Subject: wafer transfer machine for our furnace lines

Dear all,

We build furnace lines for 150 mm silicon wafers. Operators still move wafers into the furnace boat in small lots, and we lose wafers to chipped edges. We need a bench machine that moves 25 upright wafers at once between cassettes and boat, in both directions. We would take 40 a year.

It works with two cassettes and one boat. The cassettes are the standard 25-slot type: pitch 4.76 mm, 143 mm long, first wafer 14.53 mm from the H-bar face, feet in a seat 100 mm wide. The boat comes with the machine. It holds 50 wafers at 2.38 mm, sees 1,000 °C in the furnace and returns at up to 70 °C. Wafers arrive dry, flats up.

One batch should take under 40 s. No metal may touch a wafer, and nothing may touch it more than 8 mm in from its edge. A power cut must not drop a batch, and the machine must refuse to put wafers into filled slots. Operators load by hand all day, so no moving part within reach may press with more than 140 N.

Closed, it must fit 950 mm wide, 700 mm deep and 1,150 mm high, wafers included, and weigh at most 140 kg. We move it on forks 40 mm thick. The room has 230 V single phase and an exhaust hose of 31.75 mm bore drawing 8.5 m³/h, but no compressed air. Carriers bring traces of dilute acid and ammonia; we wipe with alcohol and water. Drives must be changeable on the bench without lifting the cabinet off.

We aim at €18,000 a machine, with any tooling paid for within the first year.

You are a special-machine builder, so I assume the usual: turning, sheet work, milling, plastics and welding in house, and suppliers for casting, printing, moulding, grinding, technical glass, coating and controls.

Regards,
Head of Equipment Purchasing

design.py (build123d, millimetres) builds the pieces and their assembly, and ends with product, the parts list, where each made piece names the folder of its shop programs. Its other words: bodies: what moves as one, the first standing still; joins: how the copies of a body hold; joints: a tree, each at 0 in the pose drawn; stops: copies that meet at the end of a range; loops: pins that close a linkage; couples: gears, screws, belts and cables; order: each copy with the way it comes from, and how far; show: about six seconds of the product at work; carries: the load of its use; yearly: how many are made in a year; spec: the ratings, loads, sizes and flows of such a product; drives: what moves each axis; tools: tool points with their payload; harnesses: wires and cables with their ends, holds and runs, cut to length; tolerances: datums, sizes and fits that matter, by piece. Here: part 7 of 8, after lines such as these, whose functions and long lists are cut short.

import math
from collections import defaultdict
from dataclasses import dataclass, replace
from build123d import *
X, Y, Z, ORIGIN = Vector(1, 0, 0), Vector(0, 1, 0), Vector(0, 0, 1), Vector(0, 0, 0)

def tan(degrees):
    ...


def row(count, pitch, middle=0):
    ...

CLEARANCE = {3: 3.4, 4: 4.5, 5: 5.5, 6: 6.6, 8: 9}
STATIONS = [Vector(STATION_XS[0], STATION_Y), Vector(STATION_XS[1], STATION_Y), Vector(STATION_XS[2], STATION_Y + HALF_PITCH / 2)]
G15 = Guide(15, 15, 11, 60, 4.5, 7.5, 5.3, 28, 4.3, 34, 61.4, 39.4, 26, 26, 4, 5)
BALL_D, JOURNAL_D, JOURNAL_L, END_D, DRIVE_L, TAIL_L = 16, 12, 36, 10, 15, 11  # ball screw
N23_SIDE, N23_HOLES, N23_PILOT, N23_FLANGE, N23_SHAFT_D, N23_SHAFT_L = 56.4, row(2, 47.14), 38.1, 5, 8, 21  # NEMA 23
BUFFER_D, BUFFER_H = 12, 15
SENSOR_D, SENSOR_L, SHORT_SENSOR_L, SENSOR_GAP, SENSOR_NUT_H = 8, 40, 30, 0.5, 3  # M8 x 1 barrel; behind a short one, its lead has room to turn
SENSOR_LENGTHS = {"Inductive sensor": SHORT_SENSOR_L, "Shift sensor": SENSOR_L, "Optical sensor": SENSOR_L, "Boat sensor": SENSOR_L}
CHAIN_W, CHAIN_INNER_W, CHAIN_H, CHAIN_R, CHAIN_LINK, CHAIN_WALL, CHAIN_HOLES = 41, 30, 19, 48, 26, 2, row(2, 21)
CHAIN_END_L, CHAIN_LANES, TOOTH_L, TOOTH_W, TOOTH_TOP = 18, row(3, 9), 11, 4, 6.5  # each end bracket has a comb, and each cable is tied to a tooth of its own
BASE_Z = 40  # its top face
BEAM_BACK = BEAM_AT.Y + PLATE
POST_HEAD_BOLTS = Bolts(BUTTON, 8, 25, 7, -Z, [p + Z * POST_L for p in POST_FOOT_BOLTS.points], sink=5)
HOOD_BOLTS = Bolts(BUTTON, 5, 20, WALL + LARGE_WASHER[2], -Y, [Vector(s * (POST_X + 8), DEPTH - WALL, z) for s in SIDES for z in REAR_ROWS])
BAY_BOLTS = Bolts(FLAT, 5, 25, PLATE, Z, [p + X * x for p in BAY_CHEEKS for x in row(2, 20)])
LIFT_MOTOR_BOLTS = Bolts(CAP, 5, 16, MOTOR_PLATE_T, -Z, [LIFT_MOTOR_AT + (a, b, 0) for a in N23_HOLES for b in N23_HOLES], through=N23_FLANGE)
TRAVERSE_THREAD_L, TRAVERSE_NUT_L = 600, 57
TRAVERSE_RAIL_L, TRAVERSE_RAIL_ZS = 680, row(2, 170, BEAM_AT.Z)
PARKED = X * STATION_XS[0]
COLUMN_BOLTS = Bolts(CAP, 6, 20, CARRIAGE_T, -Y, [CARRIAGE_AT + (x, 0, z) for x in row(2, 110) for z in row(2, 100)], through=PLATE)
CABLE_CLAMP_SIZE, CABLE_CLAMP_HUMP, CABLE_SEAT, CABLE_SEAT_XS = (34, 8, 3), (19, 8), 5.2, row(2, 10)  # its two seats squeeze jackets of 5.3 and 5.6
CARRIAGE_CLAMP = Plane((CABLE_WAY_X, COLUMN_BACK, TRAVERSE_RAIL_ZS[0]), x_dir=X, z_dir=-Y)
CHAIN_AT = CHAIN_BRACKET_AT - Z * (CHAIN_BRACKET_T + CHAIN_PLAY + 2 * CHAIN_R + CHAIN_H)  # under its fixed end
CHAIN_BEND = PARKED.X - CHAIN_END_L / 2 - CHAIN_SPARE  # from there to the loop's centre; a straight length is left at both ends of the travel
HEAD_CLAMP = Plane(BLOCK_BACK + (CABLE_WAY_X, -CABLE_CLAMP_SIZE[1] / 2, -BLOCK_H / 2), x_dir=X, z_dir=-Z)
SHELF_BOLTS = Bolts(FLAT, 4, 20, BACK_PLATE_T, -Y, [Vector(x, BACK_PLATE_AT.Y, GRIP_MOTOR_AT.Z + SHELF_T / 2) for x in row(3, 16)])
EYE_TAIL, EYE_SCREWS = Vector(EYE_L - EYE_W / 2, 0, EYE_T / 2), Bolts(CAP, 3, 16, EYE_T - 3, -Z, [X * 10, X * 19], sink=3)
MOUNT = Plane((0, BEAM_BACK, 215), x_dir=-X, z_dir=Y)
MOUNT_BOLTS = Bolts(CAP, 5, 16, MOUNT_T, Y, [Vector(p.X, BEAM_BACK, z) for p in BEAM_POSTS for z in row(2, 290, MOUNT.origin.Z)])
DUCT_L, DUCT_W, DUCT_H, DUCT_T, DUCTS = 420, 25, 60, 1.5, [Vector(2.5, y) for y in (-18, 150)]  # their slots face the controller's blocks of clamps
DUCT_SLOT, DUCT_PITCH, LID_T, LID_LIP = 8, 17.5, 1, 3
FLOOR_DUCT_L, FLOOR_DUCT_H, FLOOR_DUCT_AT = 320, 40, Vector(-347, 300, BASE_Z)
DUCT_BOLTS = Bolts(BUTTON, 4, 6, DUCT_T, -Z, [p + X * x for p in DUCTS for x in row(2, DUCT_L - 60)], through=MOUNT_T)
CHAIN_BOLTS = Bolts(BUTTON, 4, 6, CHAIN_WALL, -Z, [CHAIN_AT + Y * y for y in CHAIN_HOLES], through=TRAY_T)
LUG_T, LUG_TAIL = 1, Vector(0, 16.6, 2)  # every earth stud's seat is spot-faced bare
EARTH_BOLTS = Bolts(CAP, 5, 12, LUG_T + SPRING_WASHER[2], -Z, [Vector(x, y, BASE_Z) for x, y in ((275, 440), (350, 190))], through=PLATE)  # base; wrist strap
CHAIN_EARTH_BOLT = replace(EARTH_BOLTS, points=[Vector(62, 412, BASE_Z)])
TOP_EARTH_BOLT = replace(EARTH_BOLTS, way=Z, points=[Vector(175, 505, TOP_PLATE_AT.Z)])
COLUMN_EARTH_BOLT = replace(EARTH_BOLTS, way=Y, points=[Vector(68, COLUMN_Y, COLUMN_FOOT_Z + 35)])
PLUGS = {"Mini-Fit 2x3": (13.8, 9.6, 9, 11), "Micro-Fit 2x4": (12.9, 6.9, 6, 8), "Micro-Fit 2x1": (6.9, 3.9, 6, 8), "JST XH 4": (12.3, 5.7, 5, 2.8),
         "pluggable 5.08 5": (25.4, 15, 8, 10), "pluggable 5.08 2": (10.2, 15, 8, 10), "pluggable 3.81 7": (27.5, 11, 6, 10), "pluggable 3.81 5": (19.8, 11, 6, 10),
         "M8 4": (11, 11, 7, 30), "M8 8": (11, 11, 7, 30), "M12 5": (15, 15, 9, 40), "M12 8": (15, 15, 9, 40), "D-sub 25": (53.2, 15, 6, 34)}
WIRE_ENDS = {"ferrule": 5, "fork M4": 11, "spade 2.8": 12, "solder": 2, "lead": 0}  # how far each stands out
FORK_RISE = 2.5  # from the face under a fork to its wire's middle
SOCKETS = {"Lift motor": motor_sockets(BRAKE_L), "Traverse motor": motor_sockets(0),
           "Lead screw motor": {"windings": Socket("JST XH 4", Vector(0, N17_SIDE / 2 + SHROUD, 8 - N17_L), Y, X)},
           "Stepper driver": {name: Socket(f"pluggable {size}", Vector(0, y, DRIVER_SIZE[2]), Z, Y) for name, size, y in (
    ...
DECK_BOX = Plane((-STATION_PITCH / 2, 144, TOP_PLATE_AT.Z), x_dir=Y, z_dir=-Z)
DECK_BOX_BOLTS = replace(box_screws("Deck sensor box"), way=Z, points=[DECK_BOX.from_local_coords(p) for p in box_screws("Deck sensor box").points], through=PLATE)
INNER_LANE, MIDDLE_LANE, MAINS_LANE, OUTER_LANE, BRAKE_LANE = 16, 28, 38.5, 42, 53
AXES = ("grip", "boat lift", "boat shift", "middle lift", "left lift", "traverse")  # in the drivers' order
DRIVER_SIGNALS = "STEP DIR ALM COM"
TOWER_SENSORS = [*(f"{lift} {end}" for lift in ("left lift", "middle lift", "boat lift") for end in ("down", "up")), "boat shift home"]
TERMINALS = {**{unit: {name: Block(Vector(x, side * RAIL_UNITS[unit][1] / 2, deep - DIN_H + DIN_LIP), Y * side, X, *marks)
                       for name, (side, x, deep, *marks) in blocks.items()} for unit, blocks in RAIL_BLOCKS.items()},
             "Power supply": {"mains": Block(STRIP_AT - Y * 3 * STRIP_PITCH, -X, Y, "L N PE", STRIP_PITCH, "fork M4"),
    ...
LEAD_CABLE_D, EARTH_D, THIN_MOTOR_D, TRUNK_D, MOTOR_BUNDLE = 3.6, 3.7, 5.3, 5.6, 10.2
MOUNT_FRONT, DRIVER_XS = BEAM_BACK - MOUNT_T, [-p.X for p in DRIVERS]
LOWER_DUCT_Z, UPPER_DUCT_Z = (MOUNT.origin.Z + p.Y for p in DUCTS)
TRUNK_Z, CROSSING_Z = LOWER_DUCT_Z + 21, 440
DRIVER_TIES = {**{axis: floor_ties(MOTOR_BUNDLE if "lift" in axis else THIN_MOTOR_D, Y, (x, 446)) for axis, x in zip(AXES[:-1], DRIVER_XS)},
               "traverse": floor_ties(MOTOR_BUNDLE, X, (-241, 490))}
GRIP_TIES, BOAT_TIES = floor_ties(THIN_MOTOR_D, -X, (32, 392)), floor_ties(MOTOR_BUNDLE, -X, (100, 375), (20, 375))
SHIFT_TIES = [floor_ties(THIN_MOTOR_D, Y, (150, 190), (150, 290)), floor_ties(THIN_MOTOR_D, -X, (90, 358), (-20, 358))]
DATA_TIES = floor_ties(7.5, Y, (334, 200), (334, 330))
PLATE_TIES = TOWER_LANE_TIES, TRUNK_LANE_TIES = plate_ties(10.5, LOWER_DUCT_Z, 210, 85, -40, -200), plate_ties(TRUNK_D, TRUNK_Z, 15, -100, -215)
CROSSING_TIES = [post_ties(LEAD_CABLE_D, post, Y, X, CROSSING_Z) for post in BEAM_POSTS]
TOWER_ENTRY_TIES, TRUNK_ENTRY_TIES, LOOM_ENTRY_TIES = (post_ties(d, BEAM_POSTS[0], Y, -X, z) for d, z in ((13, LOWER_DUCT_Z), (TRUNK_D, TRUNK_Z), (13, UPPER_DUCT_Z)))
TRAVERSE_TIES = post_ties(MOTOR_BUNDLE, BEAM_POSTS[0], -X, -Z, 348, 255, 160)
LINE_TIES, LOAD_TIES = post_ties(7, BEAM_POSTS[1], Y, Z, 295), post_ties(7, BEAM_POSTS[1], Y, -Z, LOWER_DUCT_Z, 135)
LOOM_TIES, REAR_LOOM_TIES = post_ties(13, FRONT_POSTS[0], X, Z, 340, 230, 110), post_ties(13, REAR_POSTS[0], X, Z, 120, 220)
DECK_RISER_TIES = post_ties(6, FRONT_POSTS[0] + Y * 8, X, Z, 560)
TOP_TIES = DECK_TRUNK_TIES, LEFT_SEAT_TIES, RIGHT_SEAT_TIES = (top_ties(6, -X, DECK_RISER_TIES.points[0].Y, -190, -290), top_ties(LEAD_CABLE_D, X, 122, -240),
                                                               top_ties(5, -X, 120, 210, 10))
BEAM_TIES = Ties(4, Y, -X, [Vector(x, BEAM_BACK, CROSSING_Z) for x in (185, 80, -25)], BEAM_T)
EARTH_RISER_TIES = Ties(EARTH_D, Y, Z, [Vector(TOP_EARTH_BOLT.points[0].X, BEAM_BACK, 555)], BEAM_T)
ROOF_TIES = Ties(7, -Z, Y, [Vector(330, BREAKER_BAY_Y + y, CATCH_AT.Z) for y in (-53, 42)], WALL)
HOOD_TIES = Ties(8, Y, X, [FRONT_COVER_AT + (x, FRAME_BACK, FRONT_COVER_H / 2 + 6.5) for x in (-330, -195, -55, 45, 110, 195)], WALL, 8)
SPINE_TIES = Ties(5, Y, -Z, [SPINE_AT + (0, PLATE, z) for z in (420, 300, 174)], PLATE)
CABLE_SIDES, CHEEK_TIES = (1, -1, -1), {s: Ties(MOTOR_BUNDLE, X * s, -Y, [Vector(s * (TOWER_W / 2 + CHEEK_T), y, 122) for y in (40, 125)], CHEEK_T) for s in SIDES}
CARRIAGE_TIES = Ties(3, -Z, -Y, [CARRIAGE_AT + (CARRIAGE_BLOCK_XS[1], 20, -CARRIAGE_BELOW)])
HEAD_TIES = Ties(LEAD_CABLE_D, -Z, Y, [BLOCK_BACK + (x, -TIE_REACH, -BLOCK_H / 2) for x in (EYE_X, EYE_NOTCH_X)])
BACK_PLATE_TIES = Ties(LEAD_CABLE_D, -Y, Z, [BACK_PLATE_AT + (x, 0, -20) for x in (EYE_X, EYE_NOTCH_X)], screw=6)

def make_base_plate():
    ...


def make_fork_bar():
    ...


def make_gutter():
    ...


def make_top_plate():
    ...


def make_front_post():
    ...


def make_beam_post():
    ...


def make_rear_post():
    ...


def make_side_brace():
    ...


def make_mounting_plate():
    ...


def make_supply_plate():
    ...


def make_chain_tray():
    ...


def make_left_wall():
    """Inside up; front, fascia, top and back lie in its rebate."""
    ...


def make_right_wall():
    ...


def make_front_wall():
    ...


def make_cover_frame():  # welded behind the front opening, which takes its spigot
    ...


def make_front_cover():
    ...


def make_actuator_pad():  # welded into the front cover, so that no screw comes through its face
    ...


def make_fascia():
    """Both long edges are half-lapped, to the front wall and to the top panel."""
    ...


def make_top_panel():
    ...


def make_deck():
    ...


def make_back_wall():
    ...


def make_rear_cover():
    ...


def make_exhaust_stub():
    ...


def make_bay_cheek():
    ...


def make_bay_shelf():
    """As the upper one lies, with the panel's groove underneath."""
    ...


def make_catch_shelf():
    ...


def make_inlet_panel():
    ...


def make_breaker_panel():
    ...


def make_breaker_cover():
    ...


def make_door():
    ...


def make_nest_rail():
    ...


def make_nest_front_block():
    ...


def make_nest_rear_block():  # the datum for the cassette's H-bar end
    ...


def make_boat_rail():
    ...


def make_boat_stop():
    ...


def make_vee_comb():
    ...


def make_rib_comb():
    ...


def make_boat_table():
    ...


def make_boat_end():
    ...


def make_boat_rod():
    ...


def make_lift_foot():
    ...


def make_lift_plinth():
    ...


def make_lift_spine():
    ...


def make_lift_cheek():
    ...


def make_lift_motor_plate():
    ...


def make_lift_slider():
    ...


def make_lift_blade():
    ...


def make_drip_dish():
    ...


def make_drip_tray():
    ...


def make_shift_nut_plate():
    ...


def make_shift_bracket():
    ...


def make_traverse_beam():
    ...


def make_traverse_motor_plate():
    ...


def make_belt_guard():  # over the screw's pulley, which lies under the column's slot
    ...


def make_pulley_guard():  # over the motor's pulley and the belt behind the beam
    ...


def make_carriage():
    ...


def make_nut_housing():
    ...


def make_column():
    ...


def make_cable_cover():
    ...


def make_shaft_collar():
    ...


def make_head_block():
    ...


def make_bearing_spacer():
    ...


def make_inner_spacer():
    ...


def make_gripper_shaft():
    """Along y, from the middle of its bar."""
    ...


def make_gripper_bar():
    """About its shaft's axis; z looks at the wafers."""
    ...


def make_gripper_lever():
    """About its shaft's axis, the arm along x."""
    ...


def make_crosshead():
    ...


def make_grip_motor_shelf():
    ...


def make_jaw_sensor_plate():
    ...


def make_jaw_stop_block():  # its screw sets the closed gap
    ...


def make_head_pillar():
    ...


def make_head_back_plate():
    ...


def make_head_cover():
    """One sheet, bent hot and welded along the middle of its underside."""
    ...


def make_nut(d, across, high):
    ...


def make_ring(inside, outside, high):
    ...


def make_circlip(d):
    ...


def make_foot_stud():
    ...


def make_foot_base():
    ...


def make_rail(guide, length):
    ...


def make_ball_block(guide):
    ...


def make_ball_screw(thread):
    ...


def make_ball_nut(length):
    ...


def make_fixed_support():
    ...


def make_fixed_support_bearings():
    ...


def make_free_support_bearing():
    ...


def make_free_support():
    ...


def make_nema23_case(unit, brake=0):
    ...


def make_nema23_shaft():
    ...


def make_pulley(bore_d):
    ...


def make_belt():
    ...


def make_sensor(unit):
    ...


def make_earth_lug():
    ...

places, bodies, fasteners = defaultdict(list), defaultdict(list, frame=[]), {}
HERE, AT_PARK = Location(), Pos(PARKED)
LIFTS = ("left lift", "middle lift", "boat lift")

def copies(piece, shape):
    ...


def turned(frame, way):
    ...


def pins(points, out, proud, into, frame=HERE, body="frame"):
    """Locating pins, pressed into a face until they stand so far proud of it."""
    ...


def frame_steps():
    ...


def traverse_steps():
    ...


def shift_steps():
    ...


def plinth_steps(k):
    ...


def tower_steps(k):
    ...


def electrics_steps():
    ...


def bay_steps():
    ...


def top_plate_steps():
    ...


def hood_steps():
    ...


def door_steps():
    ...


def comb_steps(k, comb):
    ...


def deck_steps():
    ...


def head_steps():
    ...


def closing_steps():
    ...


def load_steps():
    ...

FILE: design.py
order = [*frame_steps(), *traverse_steps(), *electrics_steps(),
         *plinth_steps(0), *plinth_steps(1), *shift_steps(), *tower_steps(0), *tower_steps(1), *tower_steps(2),
         *bay_steps(), *top_plate_steps(), *hood_steps(), *door_steps(), *deck_steps(),
         *comb_steps(0, "Vee comb"), *comb_steps(1, "Rib comb"), *head_steps(), *closing_steps(), *load_steps()]


# ================================================================ how a harness is described
def to(x=None, y=None, z=None):
    """The next corner of a run. What isn't given stays; an end or a hold gives its own place."""
    return x, y, z


def listed(point):
    return [round(value, 3) + 0 for value in point]


def cut_length(corners, bend):
    """Along straight legs, with each corner rounded to this radius."""
    legs = [b - a for a, b in zip(corners, corners[1:])]
    turns = [a.get_angle(b) for a, b in zip(legs, legs[1:])]
    return round(sum(leg.length for leg in legs) - sum(bend * (2 * tan(turn / 2) - math.radians(turn)) for turn in turns), 1)


def copy_at(piece, point):
    return f"{piece}-{1 + min(range(len(places[piece])), key=lambda k: (places[piece][k].position - point).length)}"


def last_screw(b, frame=HERE):
    return copy_at(f"{b.kind} M{b.d}x{b.length}", (frame * Pos(b.points[-1] - b.way * b.grip)).position)


def piece_and_place(copy):
    piece, number = copy.rsplit("-", 1)
    return piece, places[piece][int(number) - 1]


@dataclass
class Node:
    """An end or a hold: where the free length starts, and which way."""
    name: str
    at: Vector
    out: Vector

    def __getitem__(self, pin):
        return f"{self.name}.{pin}"

    def ahead(self, far):
        return self.at + self.out * far


class Harness:
    def __init__(self, name, after):
        self.words = {"name": name, "after": after, "ends": {}, "holds": {}, "runs": [], "wires": [], "cables": []}

    def end(self, name, start, way, **words):
        self.words["ends"][name] = {key: listed(value) if isinstance(value, Vector) else value for key, value in words.items()}
        return Node(name, start, way)

    def plug(self, copy, name="socket", exit=None, **words):
        """On a unit's socket; with an exit, an angled one."""
        piece, frame = piece_and_place(copy)
        socket = SOCKETS[piece][name]
        at, out, (_, wide, _, long) = (frame * Pos(socket.at)).position, turned(frame, socket.out), PLUGS[socket.by]
        words.update(on=copy, by=socket.by, at=at, out=out)
        if exit is None:
            return self.end(f"{copy} {name}", at + out * long, out, row=turned(frame, socket.row), **words)
        return self.end(f"{copy} {name}", at + out * 0.6 * long + exit * wide / 2, exit, row=out.cross(exit), exit=exit, **words)

    def terminals(self, copy, name, only=None, **words):
        piece, frame = piece_and_place(copy)
        block = TERMINALS[piece][name]
        block = replace(block, at=block.pins[only], marks=only) if only else block
        at, out = (frame * Pos(block.at)).position, turned(frame, block.out)
        start = at + out * WIRE_ENDS[block.by] + words.get("row", ORIGIN) * FORK_RISE
        return self.end(f"{copy} {name}", start, out, on=copy, by=block.by, at=at, out=out,
                        pins={mark: listed((frame * Pos(p)).position) for mark, p in block.pins.items()}, **words)

    def lead(self, copy):
        """The cable that a sensor comes with."""
        piece, frame = piece_and_place(copy)
        tail, way = (EYE_TAIL, X) if piece == "Wafer sensor" else (-Z * SENSOR_LENGTHS[piece], -Z)
        at, out = (frame * Pos(tail)).position, turned(frame, way)
        return self.end(copy, at, out, on=copy, by="lead", at=at, out=out, row=turned(frame, Y), pitch=1)

    def lug(self, b, k=0, frame=HERE, **words):
        stud = replace(b, points=[b.points[k]])
        copy = copy_at("Earth lug", (frame * Pos(stud.points[0])).position)
        at, out = (piece_and_place(copy)[1] * Pos(LUG_TAIL)).position, turned(piece_and_place(copy)[1], Y)
        return self.end(copy, at, out, on=last_screw(stud, frame), drawn=copy, by=f"ring M{b.d}", at=at, out=out, **words)

    def joint(self, by, at, along, **words):
        """A strip, where a jacket ends, or a splice."""
        return self.end(f"{by} {len(self.words['ends'])}", at, along, by=by, at=at, along=along, **words)

    def hold(self, at, along, **words):
        name = f"{'tie' if 'tie' in words else 'clamp' if 'by' in words else 'branch'} {len(self.words['holds']) + 1}"
        self.words["holds"][name] = {**words, "at": listed(at), "along": listed(along)}
        return Node(name, at, along)

    def ties(self, ties, frame=HERE):
        return [self.hold((frame * Pos(axis)).position, ties.along, tie=copy_at("Tie saddle", (frame * Pos(p)).position)) for p, axis in zip(ties.points, ties.axes)]

    def run(self, *way, bend=0, duct=None, **words):
        """Dressed by hand along its corners, or laid in a duct; with a bend radius, it is too springy for that, and is cut to the way's length."""
        via, corners = [way[0].name], [way[0].at]
        for item in way[1:]:
            if isinstance(item, Node):
                via += [*([cut_length([*corners, item.at], bend)] if bend else []), *map(listed, corners[1:]), item.name]
                corners = [item.at]
            elif isinstance(item, Vector):
                corners.append(item)
            else:
                corners.append(Vector(*(old if new is None else list(new.at)[k] if isinstance(new, Node) else new for k, (old, new) in enumerate(zip(corners[-1], item)))))
        self.words["runs"].append({"via": via, **({"in": duct} if duct else {} if bend else {"dressed": True}), **words})

    def lane(self, duct, deep, source, branches, lead=DUCT_PITCH / 2):
        """A bundle along a duct. Each branch is an end, or a way to one; it parts on the side of x = source, and leaves by the nearest slot or the duct's mouth."""
        middle, ways = piece_and_place(duct)[1].position + Y * deep, {}
        for first, *rest in (branch if isinstance(branch, list) else [branch] for branch in branches):
            aim = first.at if isinstance(first, Node) else first
            slot, rise = middle.X + DUCT_PITCH * round((aim.X - middle.X) / DUCT_PITCH), aim.Z - middle.Z
            corners = ([] if abs(rise) < DUCT_T else [to(aim.X, aim.Y)] if abs(aim.X - slot) < DUCT_T else
                       [to(x=slot), to(z=middle.Z + 0.55 * rise), to(aim.X, aim.Y, middle.Z + 0.87 * rise)])
            ways.setdefault(slot + math.copysign(lead, source - slot), []).append([*corners, first, *rest])
        for outer, inner in (sorted(ways)[:2], sorted(ways, reverse=True)[:2]):
            if len(ways[outer]) == 1:  # the bundle itself ends as this branch
                ways[inner] += ways.pop(outer)
        partings = {x: self.hold(Vector(x, middle.Y, middle.Z), X) for x in sorted(ways)}
        for x, parting in partings.items():
            for way in ways[x]:
                self.run(parting, *way)
        self.run(*partings.values(), duct=duct)

    def wires(self, size, amps, *links):
        """Each link is a net, two pins and a colour."""
        self.words["wires"] += [[net, a, b, f"{size} mm2 {colour}", amps] for net, a, b, colour in links]

    def cable(self, kind, amps, cores, first=None, last=None, **words):
        """Cores are given as links. Beyond the strips first and last, they go on without their jacket."""
        size, jacketed = kind.split()[0].split("x")[-1], []
        for k, (net, a, b, colour) in enumerate(cores, 1):
            self.wires(size, amps, *([(net, a, first[k], colour)] if first else []), *([(net, last[k], b, colour)] if last else []))
            (start, pin_a), (stop, pin_b) = (first[k] if first else a).rsplit(".", 1), (last[k] if last else b).rsplit(".", 1)
            jacketed.append([net, pin_a, pin_b, colour, amps])
        self.words["cables"].append({"kind": kind, "from": start, "to": stop, "cores": jacketed, **words})

    def sensor(self, net, lead, end, pins=("24V", "0V", "IN")):
        cores = zip(("+24V", "0V", net), pins, ("brown", "blue", "black"))
        self.cable("3x0.25 sensor cable", 0.02, [(name, lead[k], end[pin], colour) for k, (name, pin, colour) in enumerate(cores, 1)], d=LEAD_CABLE_D)


# ================================================================ wiring
# Every wire carries its net's name on a sleeve at both ends. Mains stays out of the ducts; motor cables lie on the floor, and sensor leads 150 above them.
LOWER_DUCT, UPPER_DUCT, PLC, EXTENSION, SAFETY_RELAY, FUSES = "Wiring duct-1", "Wiring duct-2", "PLC-1", "PLC extension-1", "Safety relay-1", "Fuse module-1"
CONTACTORS, DRIVE_PLUS, ZERO, BRAKE_RELAYS = ("Contactor-1", "Contactor-2"), "Terminal-1", "Terminal-2", [f"Brake relay-{k + 1}" for k in range(len(LIFTS))]
LIVE, NEUTRAL, EARTH, PLUS, MINUS, SIGNAL, SAFE = "brown", "light-blue", "green-yellow", "red", "dark-blue", "white", "violet"
MAINS_AMPS, SUPPLY_AMPS, DRIVER_AMPS, BRAKE_AMPS, N23_AMPS, N17_AMPS = 3.4, 11.3, 1.5, 0.17, 2.8, 1.5
DIN_COLOURS = ("white", "brown", "green", "yellow", "grey", "pink", "blue")  # DIN 47100, by pin
M8_PINS, BOX_PINS, BOX_PLUS, BOX_MINUS = (1, 3, 4), (1, 2, 3, 4, 6), 5, 7  # a port: supply, 0 V and signal; the trunk: the ports' signals, supply and 0 V
NUMBERED, CODED = "a numbered sleeve, and a length that reaches only its own socket", "coding pins"
SEATS = ("boat seated", "middle seated rear", "middle seated front", "left seated front", "left seated rear")  # by port
HEAD_SENSORS = ("jaws open", "jaws closed", "held wafer", "carrier wafer")  # by port
BUTTON_INPUTS = {"Selector": ("mode", "I5"), "Green button": ("start", "I6"), "Yellow button": ("pause", "I7"), "Blue button": ("back off", "I8")}
LAMP_OUTPUTS = {"lamp red": (1, "Q4"), "lamp amber": (2, "Q5"), "lamp green": (4, "Q6"), "buzzer": (5, "Q7")}
PANEL_CORES = {"+24V": "24V", "0V": "0V", "panel A": "A", "panel B": "B", "screen": "SH"}
HOOD_PIN = {name: k for k, name in enumerate((*PANEL_CORES, "buttons 24V", *(net for net, _ in BUTTON_INPUTS.values()), *LAMP_OUTPUTS, "lamp 0V",
                                              "switch 24V", "switch 0V", "S11", "S21", "front 1", "front 2", "reset", "S34"), 1)}
PANEL_CABLE, SCREENED_BEND, THIN_BEND, TRUNK_BEND = {"kind": "2x2x0.25 screened cable", "d": 5.8}, 35, 30, 21

def mains_wiring():
    """Inlet, isolator, residual current breaker, C6 breaker, filter and power supply, in a sleeve with their earth; the earth of base and wrist strap."""
    h = Harness("Mains", last_screw(BAY_BOLTS))
    inlet, supply, strap = h.terminals("Mains inlet-1", "tail"), h.terminals("Power supply-1", "mains", row=Y), h.terminals("Strap socket-1", "tail")
    (switch_out, switch_in), (rcd_in, rcd_out), (mcb_out, mcb_in) = (
        [h.terminals(f"{unit}-1", side) for side in ("top", "bottom")] for unit in ("Isolator body", "Residual current breaker", "Circuit breaker"))
    line, load = h.terminals("Mains filter-1", "line"), h.terminals("Mains filter-1", "load")
    bay_earth, main_earth = h.terminals("Earth terminal-5", "top"), h.terminals("Earth terminal-1", "top")
    supply_earth, base_earth = h.terminals("Earth terminal-1", "bottom"), h.terminals("Earth terminal-2", "bottom")
    base_lug, strap_lug = h.lug(EARTH_BOLTS), h.lug(EARTH_BOLTS, 1)
    roof, (riser,), (upper, lower) = h.ties(ROOF_TIES), h.ties(LINE_TIES), h.ties(LOAD_TIES)
    under_switch = h.hold(Vector(roof[0].at.X, switch_in.at.Y, switch_in.at.Z - 26), Z)
    over_filter, under_filter = (h.hold(end.ahead(16) + X * 16, X) for end in (line, load))
    h.run(inlet, to(x=under_switch), under_switch.ahead(-14), under_switch, cover="sleeve")
    h.run(under_switch, under_switch.ahead(12), to(x=switch_in), switch_in)
    h.run(under_switch, to(z=roof[0]), roof[0])
    h.run(switch_out, to(z=roof[0]), roof[0].ahead(-45), roof[0], cover="sleeve")
    over_breaker = h.hold(Vector(roof[0].at.X, (mcb_out.at.Y + bay_earth.at.Y) / 2, roof[0].at.Z), Y)
    h.run(roof[0], over_breaker, roof[1], roof[1].ahead(24), to(riser, riser), riser, to(z=over_filter), over_filter, cover="sleeve")
    for tie, end in ((roof[0], rcd_in), (over_breaker, mcb_out), (over_breaker, bay_earth)):
        h.run(tie, to(y=end), to(x=end), end)
    h.run(rcd_out, rcd_out.ahead(18), to(y=mcb_in), mcb_in)
    h.run(over_filter, to(x=line), line)
    h.run(over_filter, to(x=main_earth), main_earth.ahead(10), main_earth)
    h.run(under_filter, to(x=load), load)
    for end in (supply_earth, base_earth):
        h.run(under_filter, to(x=end), end.ahead(10), end)
    h.run(under_filter, to(x=upper), upper, lower, cover="sleeve")
    h.run(lower, lower.ahead(12), to(y=supply, z=supply), supply)
    h.run(lower, to(z=base_lug), to(x=base_lug), base_lug)
    h.run(strap, to(x=strap_lug), to(z=strap_lug), strap_lug)
    stages = ((inlet, switch_in), (switch_out, rcd_in), (rcd_out, mcb_in), (mcb_out, line), (load, supply))
    h.wires(1.5, MAINS_AMPS, *((f"{pole}{k}", a[pole], b[pole], f"{colour} 600 V")
                               for k, (a, b) in enumerate(stages, 1) for pole, colour in (("L", LIVE), ("N", NEUTRAL))))
    h.wires(1.5, 0, *(("PE", a, b, EARTH) for a, b in ((inlet["PE"], bay_earth[1]), (bay_earth[2], main_earth[1]), (main_earth[2], line["PE"]),
                                                       (supply_earth[3], supply["PE"]), (strap[1], strap_lug[1]))))
    h.wires(2.5, 0, ("PE", base_earth[3], base_lug[1], EARTH))
    return h


def top_earth_wiring():
    h = Harness("Top plate earth", last_screw(POST_HEAD_BOLTS))
    terminal, lug, (tie,) = h.terminals("Earth terminal-3", "top"), h.lug(TOP_EARTH_BOLT), h.ties(EARTH_RISER_TIES)
    h.run(terminal, to(z=CROSSING_Z + 20), tie.ahead(-30), tie, tie.ahead(30), lug.ahead(20), lug)
    h.wires(2.5, 0, ("PE", terminal[1], lug[1], EARTH))
    return h


def feed_wiring():
    """24 V from the power supply to fuses and 0 V terminal; the links that put both contactors in series, and their coils' returns."""
    h = Harness("24 V feed", last_screw(MOUNT_BOLTS))
    supply, fuses, zero = h.terminals("Power supply-1", "output", row=Y), h.terminals(FUSES, "feed"), h.terminals(ZERO, "feed")
    first, second = (h.terminals(copy, "bottom") for copy in CONTACTORS)
    bend = Vector(fuses.at.X + 25, BEAM_BACK + INNER_LANE, LOWER_DUCT_Z)
    h.lane(LOWER_DUCT, INNER_LANE, DUCT_L, [[bend, to(x=supply.at.X - 10, y=supply), to(x=supply.ahead(18).X), supply.ahead(18), supply], fuses, first, second, zero])
    h.wires(2.5, SUPPLY_AMPS, ("+24V feed", supply["+V"], fuses["IN"], PLUS), ("0V", supply["-V"], zero[9], MINUS))
    h.wires(1.5, len(AXES) * DRIVER_AMPS, ("drives link", first[2], second[2], PLUS))
    h.wires(0.5, 0.5, ("brakes link", first[4], second[4], PLUS), ("mirror link", first[22], second[22], SAFE),
            ("0V", first["A2"], zero[10], MINUS), ("0V", second["A2"], zero[11], MINUS))
    return h


def control_wiring():
    """F1, 3 A: PLC and extension, and by them sensors, lamp and touch panel. F2, 1 A: safety relay, coils and cover switches.
    By a pole of both contactors each: F3, 10 A, the drivers, and F4, 1 A, the brakes. Two bridges carry the brakes' supply and 0 V across their relays."""
    h = Harness("Control panel", last_screw(DUCT_BOLTS, MOUNT.location))
    ends = [h.terminals(*block) for block in (("Earth terminal-4", "top"), (FUSES, "outputs"), *((copy, "top") for copy in CONTACTORS),
                                              (DRIVE_PLUS, "top", "3"), (ZERO, "top"), (SAFETY_RELAY, "contacts"), (PLC, "supply"), (EXTENSION, "supply"),
                                              *((relay, "coil") for relay in BRAKE_RELAYS))]
    earth, fuses, first, second, plus, zero, safety, plc, extension, *relays = ends
    h.lane(UPPER_DUCT, INNER_LANE, 45, ends)
    h.wires(2.5, 0, ("0V>PE", zero[1], earth[1], EARTH))
    h.wires(1.5, len(AXES) * DRIVER_AMPS, ("+24V F3", fuses["F3"], first[1], PLUS), ("+24V drives", second[1], plus[3], PLUS))
    h.wires(0.75, 0.8, ("+24V", fuses["F1a"], plc["L+"], PLUS), ("0V", zero[2], plc["M"], MINUS),
            ("+24V", fuses["F1b"], extension["L+"], PLUS), ("0V", zero[3], extension["M"], MINUS))
    h.wires(0.5, len(LIFTS) * BRAKE_AMPS, ("+24V F4", fuses["F4"], first[3], PLUS), ("+24V brakes", second[3], relays[0][13], PLUS),
            ("0V", zero[4], relays[0]["A2"], MINUS))
    h.wires(0.5, 0.2, *(("+24V safety", fuses[fuse], safety[pin], PLUS) for fuse, pin in (("F2a", "A1"), ("F2b", 13), ("F2c", 23))), ("0V", zero[5], safety["A2"], MINUS),
            ("coil 1", safety[14], first["A1"], SAFE), ("coil 2", safety[24], second["A1"], SAFE))
    h.wires(0.34, 0.02, ("safe", safety["Y32"], plc["I1"], SIGNAL),
            *((f"{lift} release", extension[f"Q{k}"], relay["A1"], SIGNAL) for k, (lift, relay) in enumerate(zip(LIFTS, relays), 1)))
    return h


def driver_wiring():
    """Each driver has its own pair from the two terminals, and five wires from the controller: step, direction, alarm, common, and the choice of torque limit."""
    h = Harness("Drivers", last_screw(DUCT_BOLTS, MOUNT.location))
    plus, zero, limits = h.terminals(DRIVE_PLUS, "drivers"), h.terminals(ZERO, "drivers"), h.terminals(EXTENSION, "limits")
    power, signals = [plus, zero], [limits]

    def over_the_driver(plug, deep, under, loop):
        slot = Vector(DUCT_PITCH * round((plug.at.X + DUCTS[0].X) / DUCT_PITCH) - DUCTS[0].X, BEAM_BACK + deep, LOWER_DUCT_Z - under)
        return [slot, to(y=plug.at.Y + loop), plug.ahead(loop), plug]

    for k, axis in enumerate(AXES):
        supply, control, plc = h.plug(f"Stepper driver-{k + 1}", "supply"), h.plug(f"Stepper driver-{k + 1}", "control", keyed=CODED), h.terminals(PLC, axis)
        power.append(over_the_driver(supply, MIDDLE_LANE, 17, 17))
        signals += [plc, over_the_driver(control, INNER_LANE, 24, 8)]
        h.wires(1, DRIVER_AMPS, ("+24V drives", plus[13 + k], supply[1], PLUS), ("0V", zero[13 + k], supply[2], MINUS))
        h.wires(0.25, 0.02, *((f"{axis} {mark.lower()}", plc[mark], control[n], DIN_COLOURS[n - 1]) for n, mark in enumerate(DRIVER_SIGNALS.split(), 1)),
                (f"{axis} limit", limits[k + 1], control[5], DIN_COLOURS[4]))
    h.lane(LOWER_DUCT, MIDDLE_LANE, -10, power)
    h.lane(LOWER_DUCT, INNER_LANE, -80, signals)
    return h


def at_the_driver(h, axis, tie, motor, kinds, bend, first=None):
    """The jackets end under the driver, behind a tie; the cores rise to its plugs, and the screens are earthed there."""
    driver, across = f"Stepper driver-{AXES.index(axis) + 1}", tie.out.cross(Z)
    cores = {"windings": (("A+", "black"), ("A-", "green"), ("B+", "red"), ("B-", "blue")),
             "encoder": tuple(zip(("5V", "GND", "EA+", "EA-", "EB+", "EB-"), DIN_COLOURS))}
    for (name, (kind, amps)), side, loop in zip(kinds.items(), row(len(kinds), 7), (9, 18)):
        plug, strip = h.plug(driver, name, keyed=CODED), h.joint("strip", tie.ahead(30) + across * side, tie.out)
        h.run(tie, strip, bend=bend)
        h.run(strip, *([] if tie.out == Y else [strip.ahead(6)]), to(y=plug.at.Y + loop), plug.ahead(loop), plug)
        h.cable(kind, amps, [(f"{axis} {net}", motor[name][n], plug[n], colour) for n, (net, colour) in enumerate(cores[name], 1)], first, strip)
        h.wires(0.25, 0, ("screen", strip[len(cores[name]) + 1], plug[len(cores[name]) + 1], "clear"))


def motor_wiring():
    """A lift's three plugs face the front opening, where they are pulled before the motor is changed. The boat's bundle hangs free for the shift's 2.38."""
    h, brakes = Harness("Motors", last_screw(LIFT_MOTOR_BOLTS, Pos(STATIONS[2]))), []
    closed_loop = {"windings": ("4x0.5 screened flex cable", N23_AMPS), "encoder": ("3x2x0.14 screened flex cable", 0.05)}
    for k, axis in enumerate(LIFTS):
        motor = {name: h.plug(f"Lift motor-{k + 1}", name) for name in SOCKETS["Lift motor"]}
        (front, rear), (last,) = h.ties(CHEEK_TIES[CABLE_SIDES[k]], Pos(STATIONS[k])), h.ties(DRIVER_TIES[axis])
        for plug in motor.values():
            h.run(plug, to(y=front.at.Y - 50), to(x=front, z=front), front, bend=SCREENED_BEND)
        floor = h.ties(BOAT_TIES) if axis == "boat lift" else []
        h.run(front, rear, rear.ahead(-35), *([to(y=floor[0], z=floor[0]), *floor, to(x=last)] if floor else [last.ahead(-55)]), last, bend=SCREENED_BEND)
        at_the_driver(h, axis, last, motor, closed_loop, SCREENED_BEND)
        strip, relay = h.joint("strip", last.ahead(38) + (5.5, 0, 4.5), Y), h.terminals(BRAKE_RELAYS[k], "load")
        gap = Vector(last.at.X + (DRIVER_XS[0] - DRIVER_XS[1]) / 2, BEAM_BACK + BRAKE_LANE, LOWER_DUCT_Z - 30)  # its cores rise between two drivers
        h.run(last, last.ahead(11), strip.ahead(-11), strip, bend=THIN_BEND)
        brakes += [relay, [gap, to(z=strip.at.Z + 18), strip.ahead(8), strip]]
        h.cable("2x0.34 flex cable", BRAKE_AMPS, [(f"{axis} brake", motor["brake"][1], relay[14], "brown"), ("0V", motor["brake"][2], relay["BB"], "blue")], last=strip)
    h.lane(LOWER_DUCT, BRAKE_LANE, 0, brakes)

    motor, riser, (last,) = {name: h.plug("Traverse motor-1", name) for name in closed_loop}, h.ties(TRAVERSE_TIES), h.ties(DRIVER_TIES["traverse"])
    for plug in motor.values():
        h.run(plug, plug.ahead(22), riser[0].ahead(-45), riser[0], bend=SCREENED_BEND)
    h.run(*riser, riser[-1].ahead(18), last.ahead(-53), last, bend=SCREENED_BEND)
    at_the_driver(h, "traverse", last, motor, closed_loop, SCREENED_BEND)

    plug, (back, across), (last,) = h.plug("Lead screw motor-1", "windings"), map(h.ties, SHIFT_TIES), h.ties(DRIVER_TIES["boat shift"])
    h.run(plug, plug.ahead(10), to(x=back[0], z=back[0]), *back, to(y=across[0]), *across, to(x=last), last)
    at_the_driver(h, "boat shift", last, {"windings": plug}, {"windings": ("4x0.25 screened cable", N17_AMPS)}, 0)
    return h


def chain_wiring():
    """The grip motor's cable, the head sensors' trunk and the column's earth lie side by side in the chain, each tied at both ends.
    They hang out of the slot until the column is on."""
    h, head_on = Harness("Drag chain", last_screw(CHAIN_BOLTS)), last_screw(COLUMN_BOLTS, AT_PARK)
    fixed, moving = [], []
    for y, d in zip(CHAIN_LANES, (THIN_MOTOR_D, TRUNK_D, CARRIAGE_TIES.bundle)):
        tooth, rise = Vector((CHAIN_END_L + TOOTH_L - CHAIN_WALL) / 2, y), TOOTH_TOP + d / 2
        fixed.append(h.hold(CHAIN_AT + tooth + Z * rise, -X, tie="Drag chain-1"))
        moving.append(h.hold(PARKED + CHAIN_AT + tooth + Z * (2 * CHAIN_R + CHAIN_H - rise), -X, tie="Chain bracket-1"))
        bend = (moving[-1].at.Z - fixed[-1].at.Z) / 2
        h.run(fixed[-1], to(x=CHAIN_AT.X + CHAIN_BEND - bend), to(z=moving[-1]), moving[-1], bend=bend, chain=True)
    in_head = []
    for tooth, x, bend in zip(moving, CABLE_SEAT_XS, (THIN_BEND, TRUNK_BEND)):
        low, high = (h.hold(PARKED + plane.from_local_coords((x, 0, CABLE_SEAT / 2)), along, by=f"Cable clamp-{k}", after=f"Cable clamp-{k}")
                     for k, plane, along in ((1, CARRIAGE_CLAMP, Z), (2, HEAD_CLAMP, Y)))
        h.run(tooth, to(x=low), low.ahead(-32), low, bend=bend)
        h.run(low, to(z=high), high, bend=27)
        in_head.append(high)

    plug, (floor,), (last,) = h.plug("Lead screw motor-2", "windings", after=head_on), h.ties(GRIP_TIES), h.ties(DRIVER_TIES["grip"])
    strip = h.joint("strip", Vector(in_head[0].at.X, plug.at.Y, in_head[0].at.Z), Y, body="traverse")
    h.run(in_head[0], strip, bend=THIN_BEND)
    h.run(strip, strip.ahead(20), plug.ahead(20), plug)
    h.run(fixed[0], to(x=75), to(y=floor, z=floor), floor, to(x=last), last, bend=THIN_BEND)
    at_the_driver(h, "grip", last, {"windings": plug}, {"windings": ("4x0.25 screened chain cable", N17_AMPS)}, THIN_BEND, strip)

    box, inputs, lane, (post,) = h.plug("Head sensor box-1", "trunk", after=head_on), h.terminals(EXTENSION, "head"), h.ties(TRUNK_LANE_TIES), h.ties(TRUNK_ENTRY_TIES)
    strip = h.joint("strip", post.ahead(-20), X)
    h.run(in_head[1], in_head[1].ahead(14), box.ahead(14), box, bend=TRUNK_BEND)
    h.run(fixed[1], to(x=52), to(y=lane[0], z=lane[0]), *lane, to(x=-280), to(y=post), post, strip, bend=TRUNK_BEND)
    h.run(strip, strip.ahead(5), to(inputs, inputs), inputs)
    h.cable("6x0.25 chain cable", 0.1, trunk_cores(box, inputs, HEAD_SENSORS), last=strip)

    base, (under,) = h.lug(CHAIN_EARTH_BOLT), h.ties(CARRIAGE_TIES, AT_PARK)
    column = h.lug(COLUMN_EARTH_BOLT, frame=AT_PARK, after=last_screw(COLUMN_EARTH_BOLT, AT_PARK))
    h.run(base, base.ahead(17), to(y=fixed[2], z=fixed[2]), fixed[2])
    h.run(moving[2], to(x=under), under.ahead(-20), under, to(y=column), column.ahead(20), column)
    h.wires(1.5, 0, ("PE", base[1], column[1], f"{EARTH} flex"))
    return h


def trunk_cores(box, inputs, nets):
    pins = [("+24V", BOX_PLUS, "24V"), ("0V", BOX_MINUS, "0V"), *((net, pin, k) for k, (net, pin) in enumerate(zip(nets, BOX_PINS), 1))]
    return [(net, box[pin], inputs[mark], DIN_COLOURS[pin - 1]) for net, pin, mark in pins]


def traverse_sensor_wiring():
    h = Harness("Traverse sensors", last_screw(MOUNT_BOLTS))
    leads, inputs = zip(*((h.lead(f"Inductive sensor-{k}"), h.terminals(PLC, f"station {k}")) for k in (1, 2, 3)))
    (left,), (right,), beam = *map(h.ties, CROSSING_TIES), h.ties(BEAM_TIES)
    h.run(leads[0], to(y=left), to(z=left), left, left.ahead(15), to(inputs[0], inputs[0]), inputs[0])
    h.run(leads[1], leads[1].ahead(20), to(y=beam[-1], z=beam[-1]), beam[-1])
    h.run(leads[2], to(y=right), to(z=right), right, right.ahead(-27), beam[0].ahead(-12), *beam)
    for end in inputs[1:]:
        h.run(beam[-1], to(x=end), to(y=end, z=UPPER_DUCT_Z + 25), end)
    for k, (lead, end) in enumerate(zip(leads, inputs), 1):
        h.sensor(f"station {k}", lead, end)
    return h


def tower_wiring():
    """The sensors of lifts and shift, and the data socket: along the mounting plate's front, round the left post and into the lower duct."""
    h = Harness("Tower sensors", last_screw(BAY_BOLTS))
    leads = [*(h.lead(f"Inductive sensor-{k}") for k in range(4, 10)), h.lead("Shift sensor-1")]
    inputs, socket, port = [h.terminals(EXTENSION, name) for name in TOWER_SENSORS], h.terminals("Panel socket-1", "tail"), h.terminals(PLC, "host port")
    floor, lane, (post,) = h.ties(DATA_TIES), h.ties(TOWER_LANE_TIES), h.ties(TOWER_ENTRY_TIES)
    turn = h.hold(Vector(-290, (lane[0].at.Y + post.at.Y) / 2, post.at.Z), Y)
    for station, low, high, meet in zip(STATIONS, leads[::2], leads[1::2], (turn, lane[2], lane[0])):
        spine = h.ties(SPINE_TIES, Pos(station))
        h.run(high, high.ahead(22), spine[0].ahead(-15), *spine)
        h.run(low, low.ahead(23), spine[-1].ahead(-12), spine[-1])
        corners = [spine[-1].at + (0, 30, post.at.Z - spine[-1].at.Z), turn.ahead(-45)] if meet is turn else [to(y=meet)]
        h.run(spine[-1], to(z=meet), *corners, meet, bend=15 if station is STATIONS[2] else 0)  # the boat's pair hangs free for the shift
    h.run(socket, to(x=floor[0]), to(y=160), to(z=floor[0]), floor[0])
    h.run(leads[-1], leads[-1].ahead(18), to(x=floor[0], z=floor[0]), floor[0])
    h.run(*floor, to(y=400), to(x=268), to(y=lane[0], z=lane[0]), *lane, to(x=turn), turn, to(y=post), post)
    strip = h.joint("strip", Vector(port.at.X - 12, port.at.Y, post.at.Z), X)
    h.lane(LOWER_DUCT, OUTER_LANE, -DUCT_L, [post, *([Vector(end.at.X, end.at.Y, LOWER_DUCT_Z), end] for end in inputs), strip], DUCT_PITCH)
    h.run(strip, to(x=port), port)
    for net, lead, end in zip(TOWER_SENSORS, leads, inputs):
        h.sensor(net, lead, end)
    h.cable("2x2x0.14 screened cable", 0.05, [("host A", socket[2], port["A"], "white"), ("host B", socket[4], port["B"], "brown"), ("0V", socket[3], port["0V"], "green"),
                                              ("screen", socket[1], port["SH"], "clear")], last=strip, d=4.8)
    return h


def deck_wiring():
    """Fitted to the top plate on the bench. The leads pass in front of the combs' windows, and over the sliders' highest place."""
    h = Harness("Carrier sensors", last_screw(DECK_BOX_BOLTS))
    leads = boat, middle_rear, middle_front, left_front, left_rear = [h.lead(copy) for copy in ("Boat sensor-1", *(f"Optical sensor-{k}" for k in (3, 4, 2, 1)))]
    ports = [h.plug("Deck sensor box-1", f"port {k}", X if lead.at.X > DECK_BOX.origin.X else -X, keyed=NUMBERED, fitted_in_place=True) for k, lead in enumerate(leads, 1)]
    (left,), right, low = h.ties(LEFT_SEAT_TIES), h.ties(RIGHT_SEAT_TIES), ports[0].at.Z
    h.run(boat, to(z=low), to(y=right[0]), right[0].ahead(-25), *right)
    h.run(middle_rear, to(z=low), to(x=80), to(y=right[1], z=right[1]), right[1])
    for port, reach in zip(ports, (22, 32)):
        h.run(right[1], to(x=port.ahead(reach).X), port.ahead(reach), port)
    h.run(middle_front, to(z=low), ports[2].ahead(50), ports[2])
    h.run(left_front, to(z=low), to(y=left), left.ahead(-25), left, to(x=ports[3].ahead(30).X), ports[3].ahead(30), ports[3])
    h.run(left_rear, to(z=low), ports[4].ahead(20), ports[4])
    for net, lead, port in zip(SEATS, leads, ports):
        h.sensor(net, lead, port, M8_PINS)
    return h


def head_wiring():
    """Fitted to the head on the bench, under and behind the crosshead's way."""
    h = Harness("Head sensors", last_screw(SHELF_BOLTS, AT_PARK))
    leads = [h.lead(copy) for copy in ("Inductive sensor-11", "Inductive sensor-10", "Wafer sensor-2", "Wafer sensor-1")]
    ports = [h.plug("Head sensor box-1", f"port {k + 1}", X if k < 2 else -X, keyed=NUMBERED, fitted_in_place=True) for k in range(len(leads))]
    for lead, port in zip(leads[:2], ports):
        h.run(lead, to(x=port.ahead(22).X), port.ahead(22), port)
    for lead, under, back, port in zip(leads[2:], h.ties(HEAD_TIES, AT_PARK), h.ties(BACK_PLATE_TIES, AT_PARK), ports[2:]):
        h.run(lead, *([to(x=under)] if lead.out.X else []), to(z=under), under, to(y=back), back, to(z=port), port.ahead(15), port)
    for net, lead, port in zip(HEAD_SENSORS, leads, ports):
        h.sensor(net, lead, port, M8_PINS)
    return h


def switch_cable(h, plug, strip, plus, minus, inputs, outputs):
    """A cover's switch; its inputs and outputs are each a net and a pin."""
    cores = ((1, "+24V safety", plus), (2, *inputs[0]), (3, "0V", minus), (4, *outputs[0]), (6, *inputs[1]), (7, *outputs[1]))
    h.cable("6x0.25 cable", 0.05, [(net, plug[pin], far, DIN_COLOURS[pin - 1]) for pin, net, far in cores], last=strip)


def frame_loom():
    """From the hood's socket and the deck's box down the front post, through the floor duct, up the rear post and into the upper duct.
    Both safety channels run in series: safety relay, stop button, front cover's switch, the hood's plug, rear cover's switch, and back.
    The reset runs through both mirror contacts and the blue button."""
    h = Harness("Frame loom", last_screw(POST_HEAD_BOLTS))
    socket, box, switch = h.terminals("Loom socket-1", "clamps"), h.plug("Deck sensor box-1", "trunk", -Y), h.plug("Interlock switch-1")
    ends = [h.terminals(*block) for block in ((FUSES, "switches"), *((copy, "mirror") for copy in CONTACTORS), (ZERO, "switches"), (SAFETY_RELAY, "loops"),
                                              (PLC, "buttons"), (EXTENSION, "lamp"), (PLC, "panel port"), (EXTENSION, "deck"))]
    fuses, first, second, zero, safety, buttons, lamp, port, deck = ends
    top, (riser,), front, rear, (post,) = map(h.ties, (DECK_TRUNK_TIES, DECK_RISER_TIES, LOOM_TIES, REAR_LOOM_TIES, LOOM_ENTRY_TIES))
    mouths = [h.hold(Vector(front[0].at.X, FLOOR_DUCT_AT.Y + y, BASE_Z + 15), Y) for y in row(2, FLOOR_DUCT_L - 20)]
    switch_strip, *strips = h.joint("strip", switch.ahead(50), -Z), *(h.joint("strip", Vector(end.at.X - 12, end.at.Y, post.at.Z), X) for end in (port, deck))
    h.run(box, to(y=top[0]), top[0].ahead(-18), *top, to(x=riser), riser, riser.ahead(-20), to(y=78, z=495), to(z=400), front[0].ahead(14), front[0])
    h.run(socket, front[0])
    h.run(*front, to(z=mouths[0]), mouths[0], cover="grey braid")
    h.run(*mouths, duct="Floor duct-1")
    fork = h.hold(rear[1].ahead(18), Z)
    h.run(mouths[1], to(y=rear[0]), *rear, fork, fork.ahead(25), post.ahead(48), post, cover="grey braid")
    h.run(switch, switch_strip)
    h.run(switch_strip, fork)
    h.lane(UPPER_DUCT, OUTER_LANE, -DUCT_L, [post, *ends[:-2], *strips])
    for strip, end in zip(strips, (port, deck)):
        h.run(strip, to(x=end), end)
    pin = {name: socket[k] for name, k in HOOD_PIN.items()}
    h.cable(amps=0.15, cores=[(net, pin[net], port[mark], colour) for (net, mark), colour in zip(PANEL_CORES.items(), DIN_COLOURS)], last=strips[0], **PANEL_CABLE)
    h.cable("7x0.25 cable", 0.1, trunk_cores(box, deck, SEATS), last=strips[1])
    switch_cable(h, switch, switch_strip, fuses["F2d"], zero[7], [(net, pin[net]) for net in ("front 1", "front 2")], [(net, safety[net]) for net in ("S12", "S22")])
    h.wires(0.34, 0.15, ("+24V", buttons["24V"], pin["buttons 24V"], PLUS), ("0V", lamp["0V"], pin["lamp 0V"], MINUS),
            ("+24V safety", fuses["F2e"], pin["switch 24V"], PLUS), ("0V", zero[8], pin["switch 0V"], MINUS))
    h.wires(0.34, 0.05, *((net, buttons[mark], pin[net], SIGNAL) for net, mark in BUTTON_INPUTS.values()),
            *((net, lamp[mark], pin[net], SIGNAL) for net, (_, mark) in LAMP_OUTPUTS.items()),
            *((net, safety[net], pin[net], SAFE) for net in ("S11", "S21", "S34")), ("S33", safety["S33"], first[21], SAFE), ("reset", second[21], pin["reset"], SAFE))
    return h


def hood_loom():
    """Tied over the front opening, and plugged through it once the hood is on."""
    h = Harness("Hood loom", last_screw(HOOD_TIES.bolts))
    plug, switch = h.plug("Loom socket-1", after=last_screw(HOOD_BOLTS)), h.plug("Interlock switch-2")
    lamp, panel, stop = h.plug("Lamp base-1", exit=X), h.plug("Touch panel-1"), h.terminals("Emergency stop body-1", "contacts")
    buttons = {name: h.terminals(f"{name} body-1", "contacts") for name in BUTTON_INPUTS}
    corner, main, *ties = h.ties(HOOD_TIES)
    foot = Vector(panel.at.X, main.at.Y, main.at.Z)
    rising = (panel.ahead(12) - foot).normalized()
    switch_strip, panel_strip, splice = h.joint("strip", corner.ahead(35), X), h.joint("strip", foot + rising * 45, rising), h.joint("splice", ties[1].ahead(-30), X)
    fork = h.hold(main.ahead(-18), X)
    h.run(plug, plug.ahead(42), to(y=main, z=main), fork, main, ties[0], cover="grey braid")
    h.run(ties[0], splice)
    h.run(splice, *ties[1:], to(x=stop), stop.ahead(8), stop)
    h.run(switch, to(z=corner), corner, switch_strip)
    h.run(switch_strip, fork)
    h.run(main, main.ahead(40), to(y=lamp, z=lamp), lamp)
    h.run(ties[0], foot, panel_strip)
    h.run(panel_strip, panel.ahead(12), panel)
    for button in buttons.values():
        tie = max((tie for tie in ties if tie.at.X < button.at.X), key=lambda tie: tie.at.X)
        h.run(tie, to(x=button.at.X - (20 if button.at.Z > panel.at.Z + 20 else 0)), button.ahead(7), button)
    pin, blue = {name: plug[k] for name, k in HOOD_PIN.items()}, buttons["Blue button"]
    h.cable(amps=0.15, cores=[(net, pin[net], panel[k], colour) for k, (net, colour) in enumerate(zip(PANEL_CORES, DIN_COLOURS), 1)], last=panel_strip, **PANEL_CABLE)
    h.cable("5x0.25 cable", 0.13, [("0V", pin["lamp 0V"], lamp[3], "blue"),
                                   *((net, pin[net], lamp[k], colour) for (net, (k, _)), colour in zip(LAMP_OUTPUTS.items(), ("brown", "white", "black", "grey")))])
    switch_cable(h, switch, switch_strip, pin["switch 24V"], pin["switch 0V"], [("stop 1", stop[12]), ("stop 2", stop[22])],
                 [(net, pin[net]) for net in ("front 1", "front 2")])
    h.wires(0.34, 0.05, ("+24V", pin["buttons 24V"], splice[1], PLUS), *(("+24V", splice[1], button[13], PLUS) for button in buttons.values()),
            *((net, buttons[name][14], pin[net], SIGNAL) for name, (net, _) in BUTTON_INPUTS.items()),
            ("S11", pin["S11"], stop[11], SAFE), ("S21", pin["S21"], stop[21], SAFE), ("reset", pin["reset"], blue[23], SAFE), ("S34", blue[24], pin["S34"], SAFE))
    return h


if __name__ == "__main__":
    assembly = Compound(children=[
        *copies("Base plate", make_base_plate()),  # Base plate
        *copies("Top plate", make_top_plate()),  # Top plate
        *copies("Fork bar", make_fork_bar()),  # Fork bar
        *copies("Gutter", make_gutter()),  # Gutter
        *copies("Front post", make_front_post()),  # Front post
        *copies("Beam post", make_beam_post()),  # Beam post
        *copies("Rear post", make_rear_post()),  # Rear post
        *copies("Side brace", make_side_brace()),  # Side brace
        *copies("Mounting plate", make_mounting_plate()),  # Mounting plate
        *copies("Supply plate", make_supply_plate()),  # Supply plate
        *copies("Chain tray", make_chain_tray()),  # Chain tray
        *copies("Left wall", make_left_wall()),  # Left wall
        *copies("Right wall", make_right_wall()),  # Right wall
        *copies("Front wall", make_front_wall()),  # Front wall
        *copies("Cover frame", make_cover_frame()),  # Cover frame
        *copies("Front cover", make_front_cover()),  # Front cover
        *copies("Actuator pad", make_actuator_pad()),  # Actuator pad
        *copies("Fascia", make_fascia()),  # Fascia
        *copies("Top panel", make_top_panel()),  # Top panel
        *copies("Deck", make_deck()),  # Deck
        *copies("Back wall", make_back_wall()),  # Back wall
        *copies("Rear cover", make_rear_cover()),  # Rear cover
        *copies("Exhaust stub", make_exhaust_stub()),  # Exhaust stub
        *copies("Bay cheek", make_bay_cheek()),  # Bay cheek
        *copies("Bay shelf", make_bay_shelf()),  # Bay shelf
        *copies("Catch shelf", make_catch_shelf()),  # Catch shelf
        *copies("Inlet panel", make_inlet_panel()),  # Inlet panel
        *copies("Breaker panel", make_breaker_panel()),  # Breaker panel
        *copies("Breaker cover", make_breaker_cover()),  # Breaker cover
        *copies("Door", make_door()),  # Door
        *copies("Nest rail", make_nest_rail()),  # Nest rail
        *copies("Nest front block", make_nest_front_block()),  # Nest front block

        *copies("Nest rear block", make_nest_rear_block()),  # Nest rear block
        *copies("Boat rail", make_boat_rail()),  # Boat rail
        *copies("Boat stop", make_boat_stop()),  # Boat stop
        *copies("Vee comb", make_vee_comb()),  # Vee comb
        *copies("Rib comb", make_rib_comb()),  # Rib comb
        *copies("Boat table", make_boat_table()),  # Boat table
        *copies("Boat end", make_boat_end()),  # Boat end
        *copies("Boat rod", make_boat_rod()),  # Boat rod
        *copies("Lift foot", make_lift_foot()),  # Lift foot
        *copies("Lift plinth", make_lift_plinth()),  # Lift plinth
        *copies("Lift spine", make_lift_spine()),  # Lift spine
        *copies("Lift cheek", make_lift_cheek()),  # Lift cheek
        *copies("Lift motor plate", make_lift_motor_plate()),  # Lift motor plate
        *copies("Lift slider", make_lift_slider()),  # Lift slider
        *copies("Lift blade", make_lift_blade()),  # Lift blade
        *copies("Drip dish", make_drip_dish()),  # Drip dish
        *copies("Drip tray", make_drip_tray()),  # Drip tray
        *copies("Shift nut plate", make_shift_nut_plate()),  # Shift nut plate
        *copies("Shift bracket", make_shift_bracket()),  # Shift bracket
        *copies("Traverse beam", make_traverse_beam()),  # Traverse beam
        *copies("Traverse motor plate", make_traverse_motor_plate()),  # Traverse motor plate
        *copies("Belt guard", make_belt_guard()),  # Belt guard
        *copies("Pulley guard", make_pulley_guard()),  # Pulley guard
        *copies("Carriage", make_carriage()),  # Carriage
        *copies("Nut housing", make_nut_housing()),  # Nut housing
        *copies("Column", make_column()),  # Column
        *copies("Cable cover", make_cable_cover()),  # Cable cover
        *copies("Shaft collar", make_shaft_collar()),  # Shaft collar
        *copies("Head block", make_head_block()),  # Head block
        *copies("Bearing spacer", make_bearing_spacer()),  # Bearing spacer
        *copies("Inner spacer", make_inner_spacer()),  # Inner spacer
        *copies("Gripper shaft", make_gripper_shaft()),  # Gripper shaft
        *copies("Gripper bar", make_gripper_bar()),  # Gripper bar
        *copies("Gripper lever", make_gripper_lever()),  # Gripper lever
        *copies("Crosshead", make_crosshead()),  # Crosshead
        *copies("Grip motor shelf", make_grip_motor_shelf()),  # Grip motor shelf
        *copies("Jaw sensor plate", make_jaw_sensor_plate()),  # Jaw sensor plate
        *copies("Jaw stop block", make_jaw_stop_block()),  # Jaw stop block
        *copies("Head pillar", make_head_pillar()),  # Head pillar
        *copies("Head back plate", make_head_back_plate()),  # Head back plate
        *copies("Head cover", make_head_cover()),  # Head cover
        *copies("Levelling foot stud", make_foot_stud()),  # Levelling foot stud
        *copies("Levelling foot base", make_foot_base()),  # Levelling foot base
        *copies("Earth lug", make_earth_lug()),  # Earth lug
        *copies("Traverse ball screw", make_ball_screw(TRAVERSE_THREAD_L)),  # Traverse ball screw
        *copies("Traverse ball nut", make_ball_nut(TRAVERSE_NUT_L)),  # Traverse ball nut
        *copies("Free support bearing", make_free_support_bearing()),  # Free support bearing
        *copies("Fixed support", make_fixed_support()),  # Fixed support
        *copies("Fixed support bearings", make_fixed_support_bearings()),  # Fixed support bearings
        *copies("Free support", make_free_support()),  # Free support
        *copies("Circlip 10", make_circlip(END_D)),  # Circlip 10
        *copies("Traverse motor", make_nema23_case("Traverse motor")),  # Traverse motor
        *copies("Traverse motor shaft", make_nema23_shaft()),  # Traverse motor shaft
        *copies("Screw pulley", make_pulley(END_D)),  # Screw pulley
        *copies("Motor pulley", make_pulley(N23_SHAFT_D)),  # Motor pulley
        *copies("Traverse belt", make_belt()),  # Traverse belt
        *copies("Inductive sensor", make_sensor("Inductive sensor")),  # Inductive sensor
        *copies("Shift sensor", make_sensor("Shift sensor")),  # Shift sensor
        *copies("Sensor nut", make_nut(SENSOR_D, 13, SENSOR_NUT_H)),  # Sensor nut
        *copies("Traverse rail", make_rail(G15, TRAVERSE_RAIL_L)),  # Traverse rail
        *copies("Traverse block", make_ball_block(G15)),  # Traverse block
        *copies("Buffer", make_ring(CLEARANCE[4], BUFFER_D, BUFFER_H)),  # Buffer
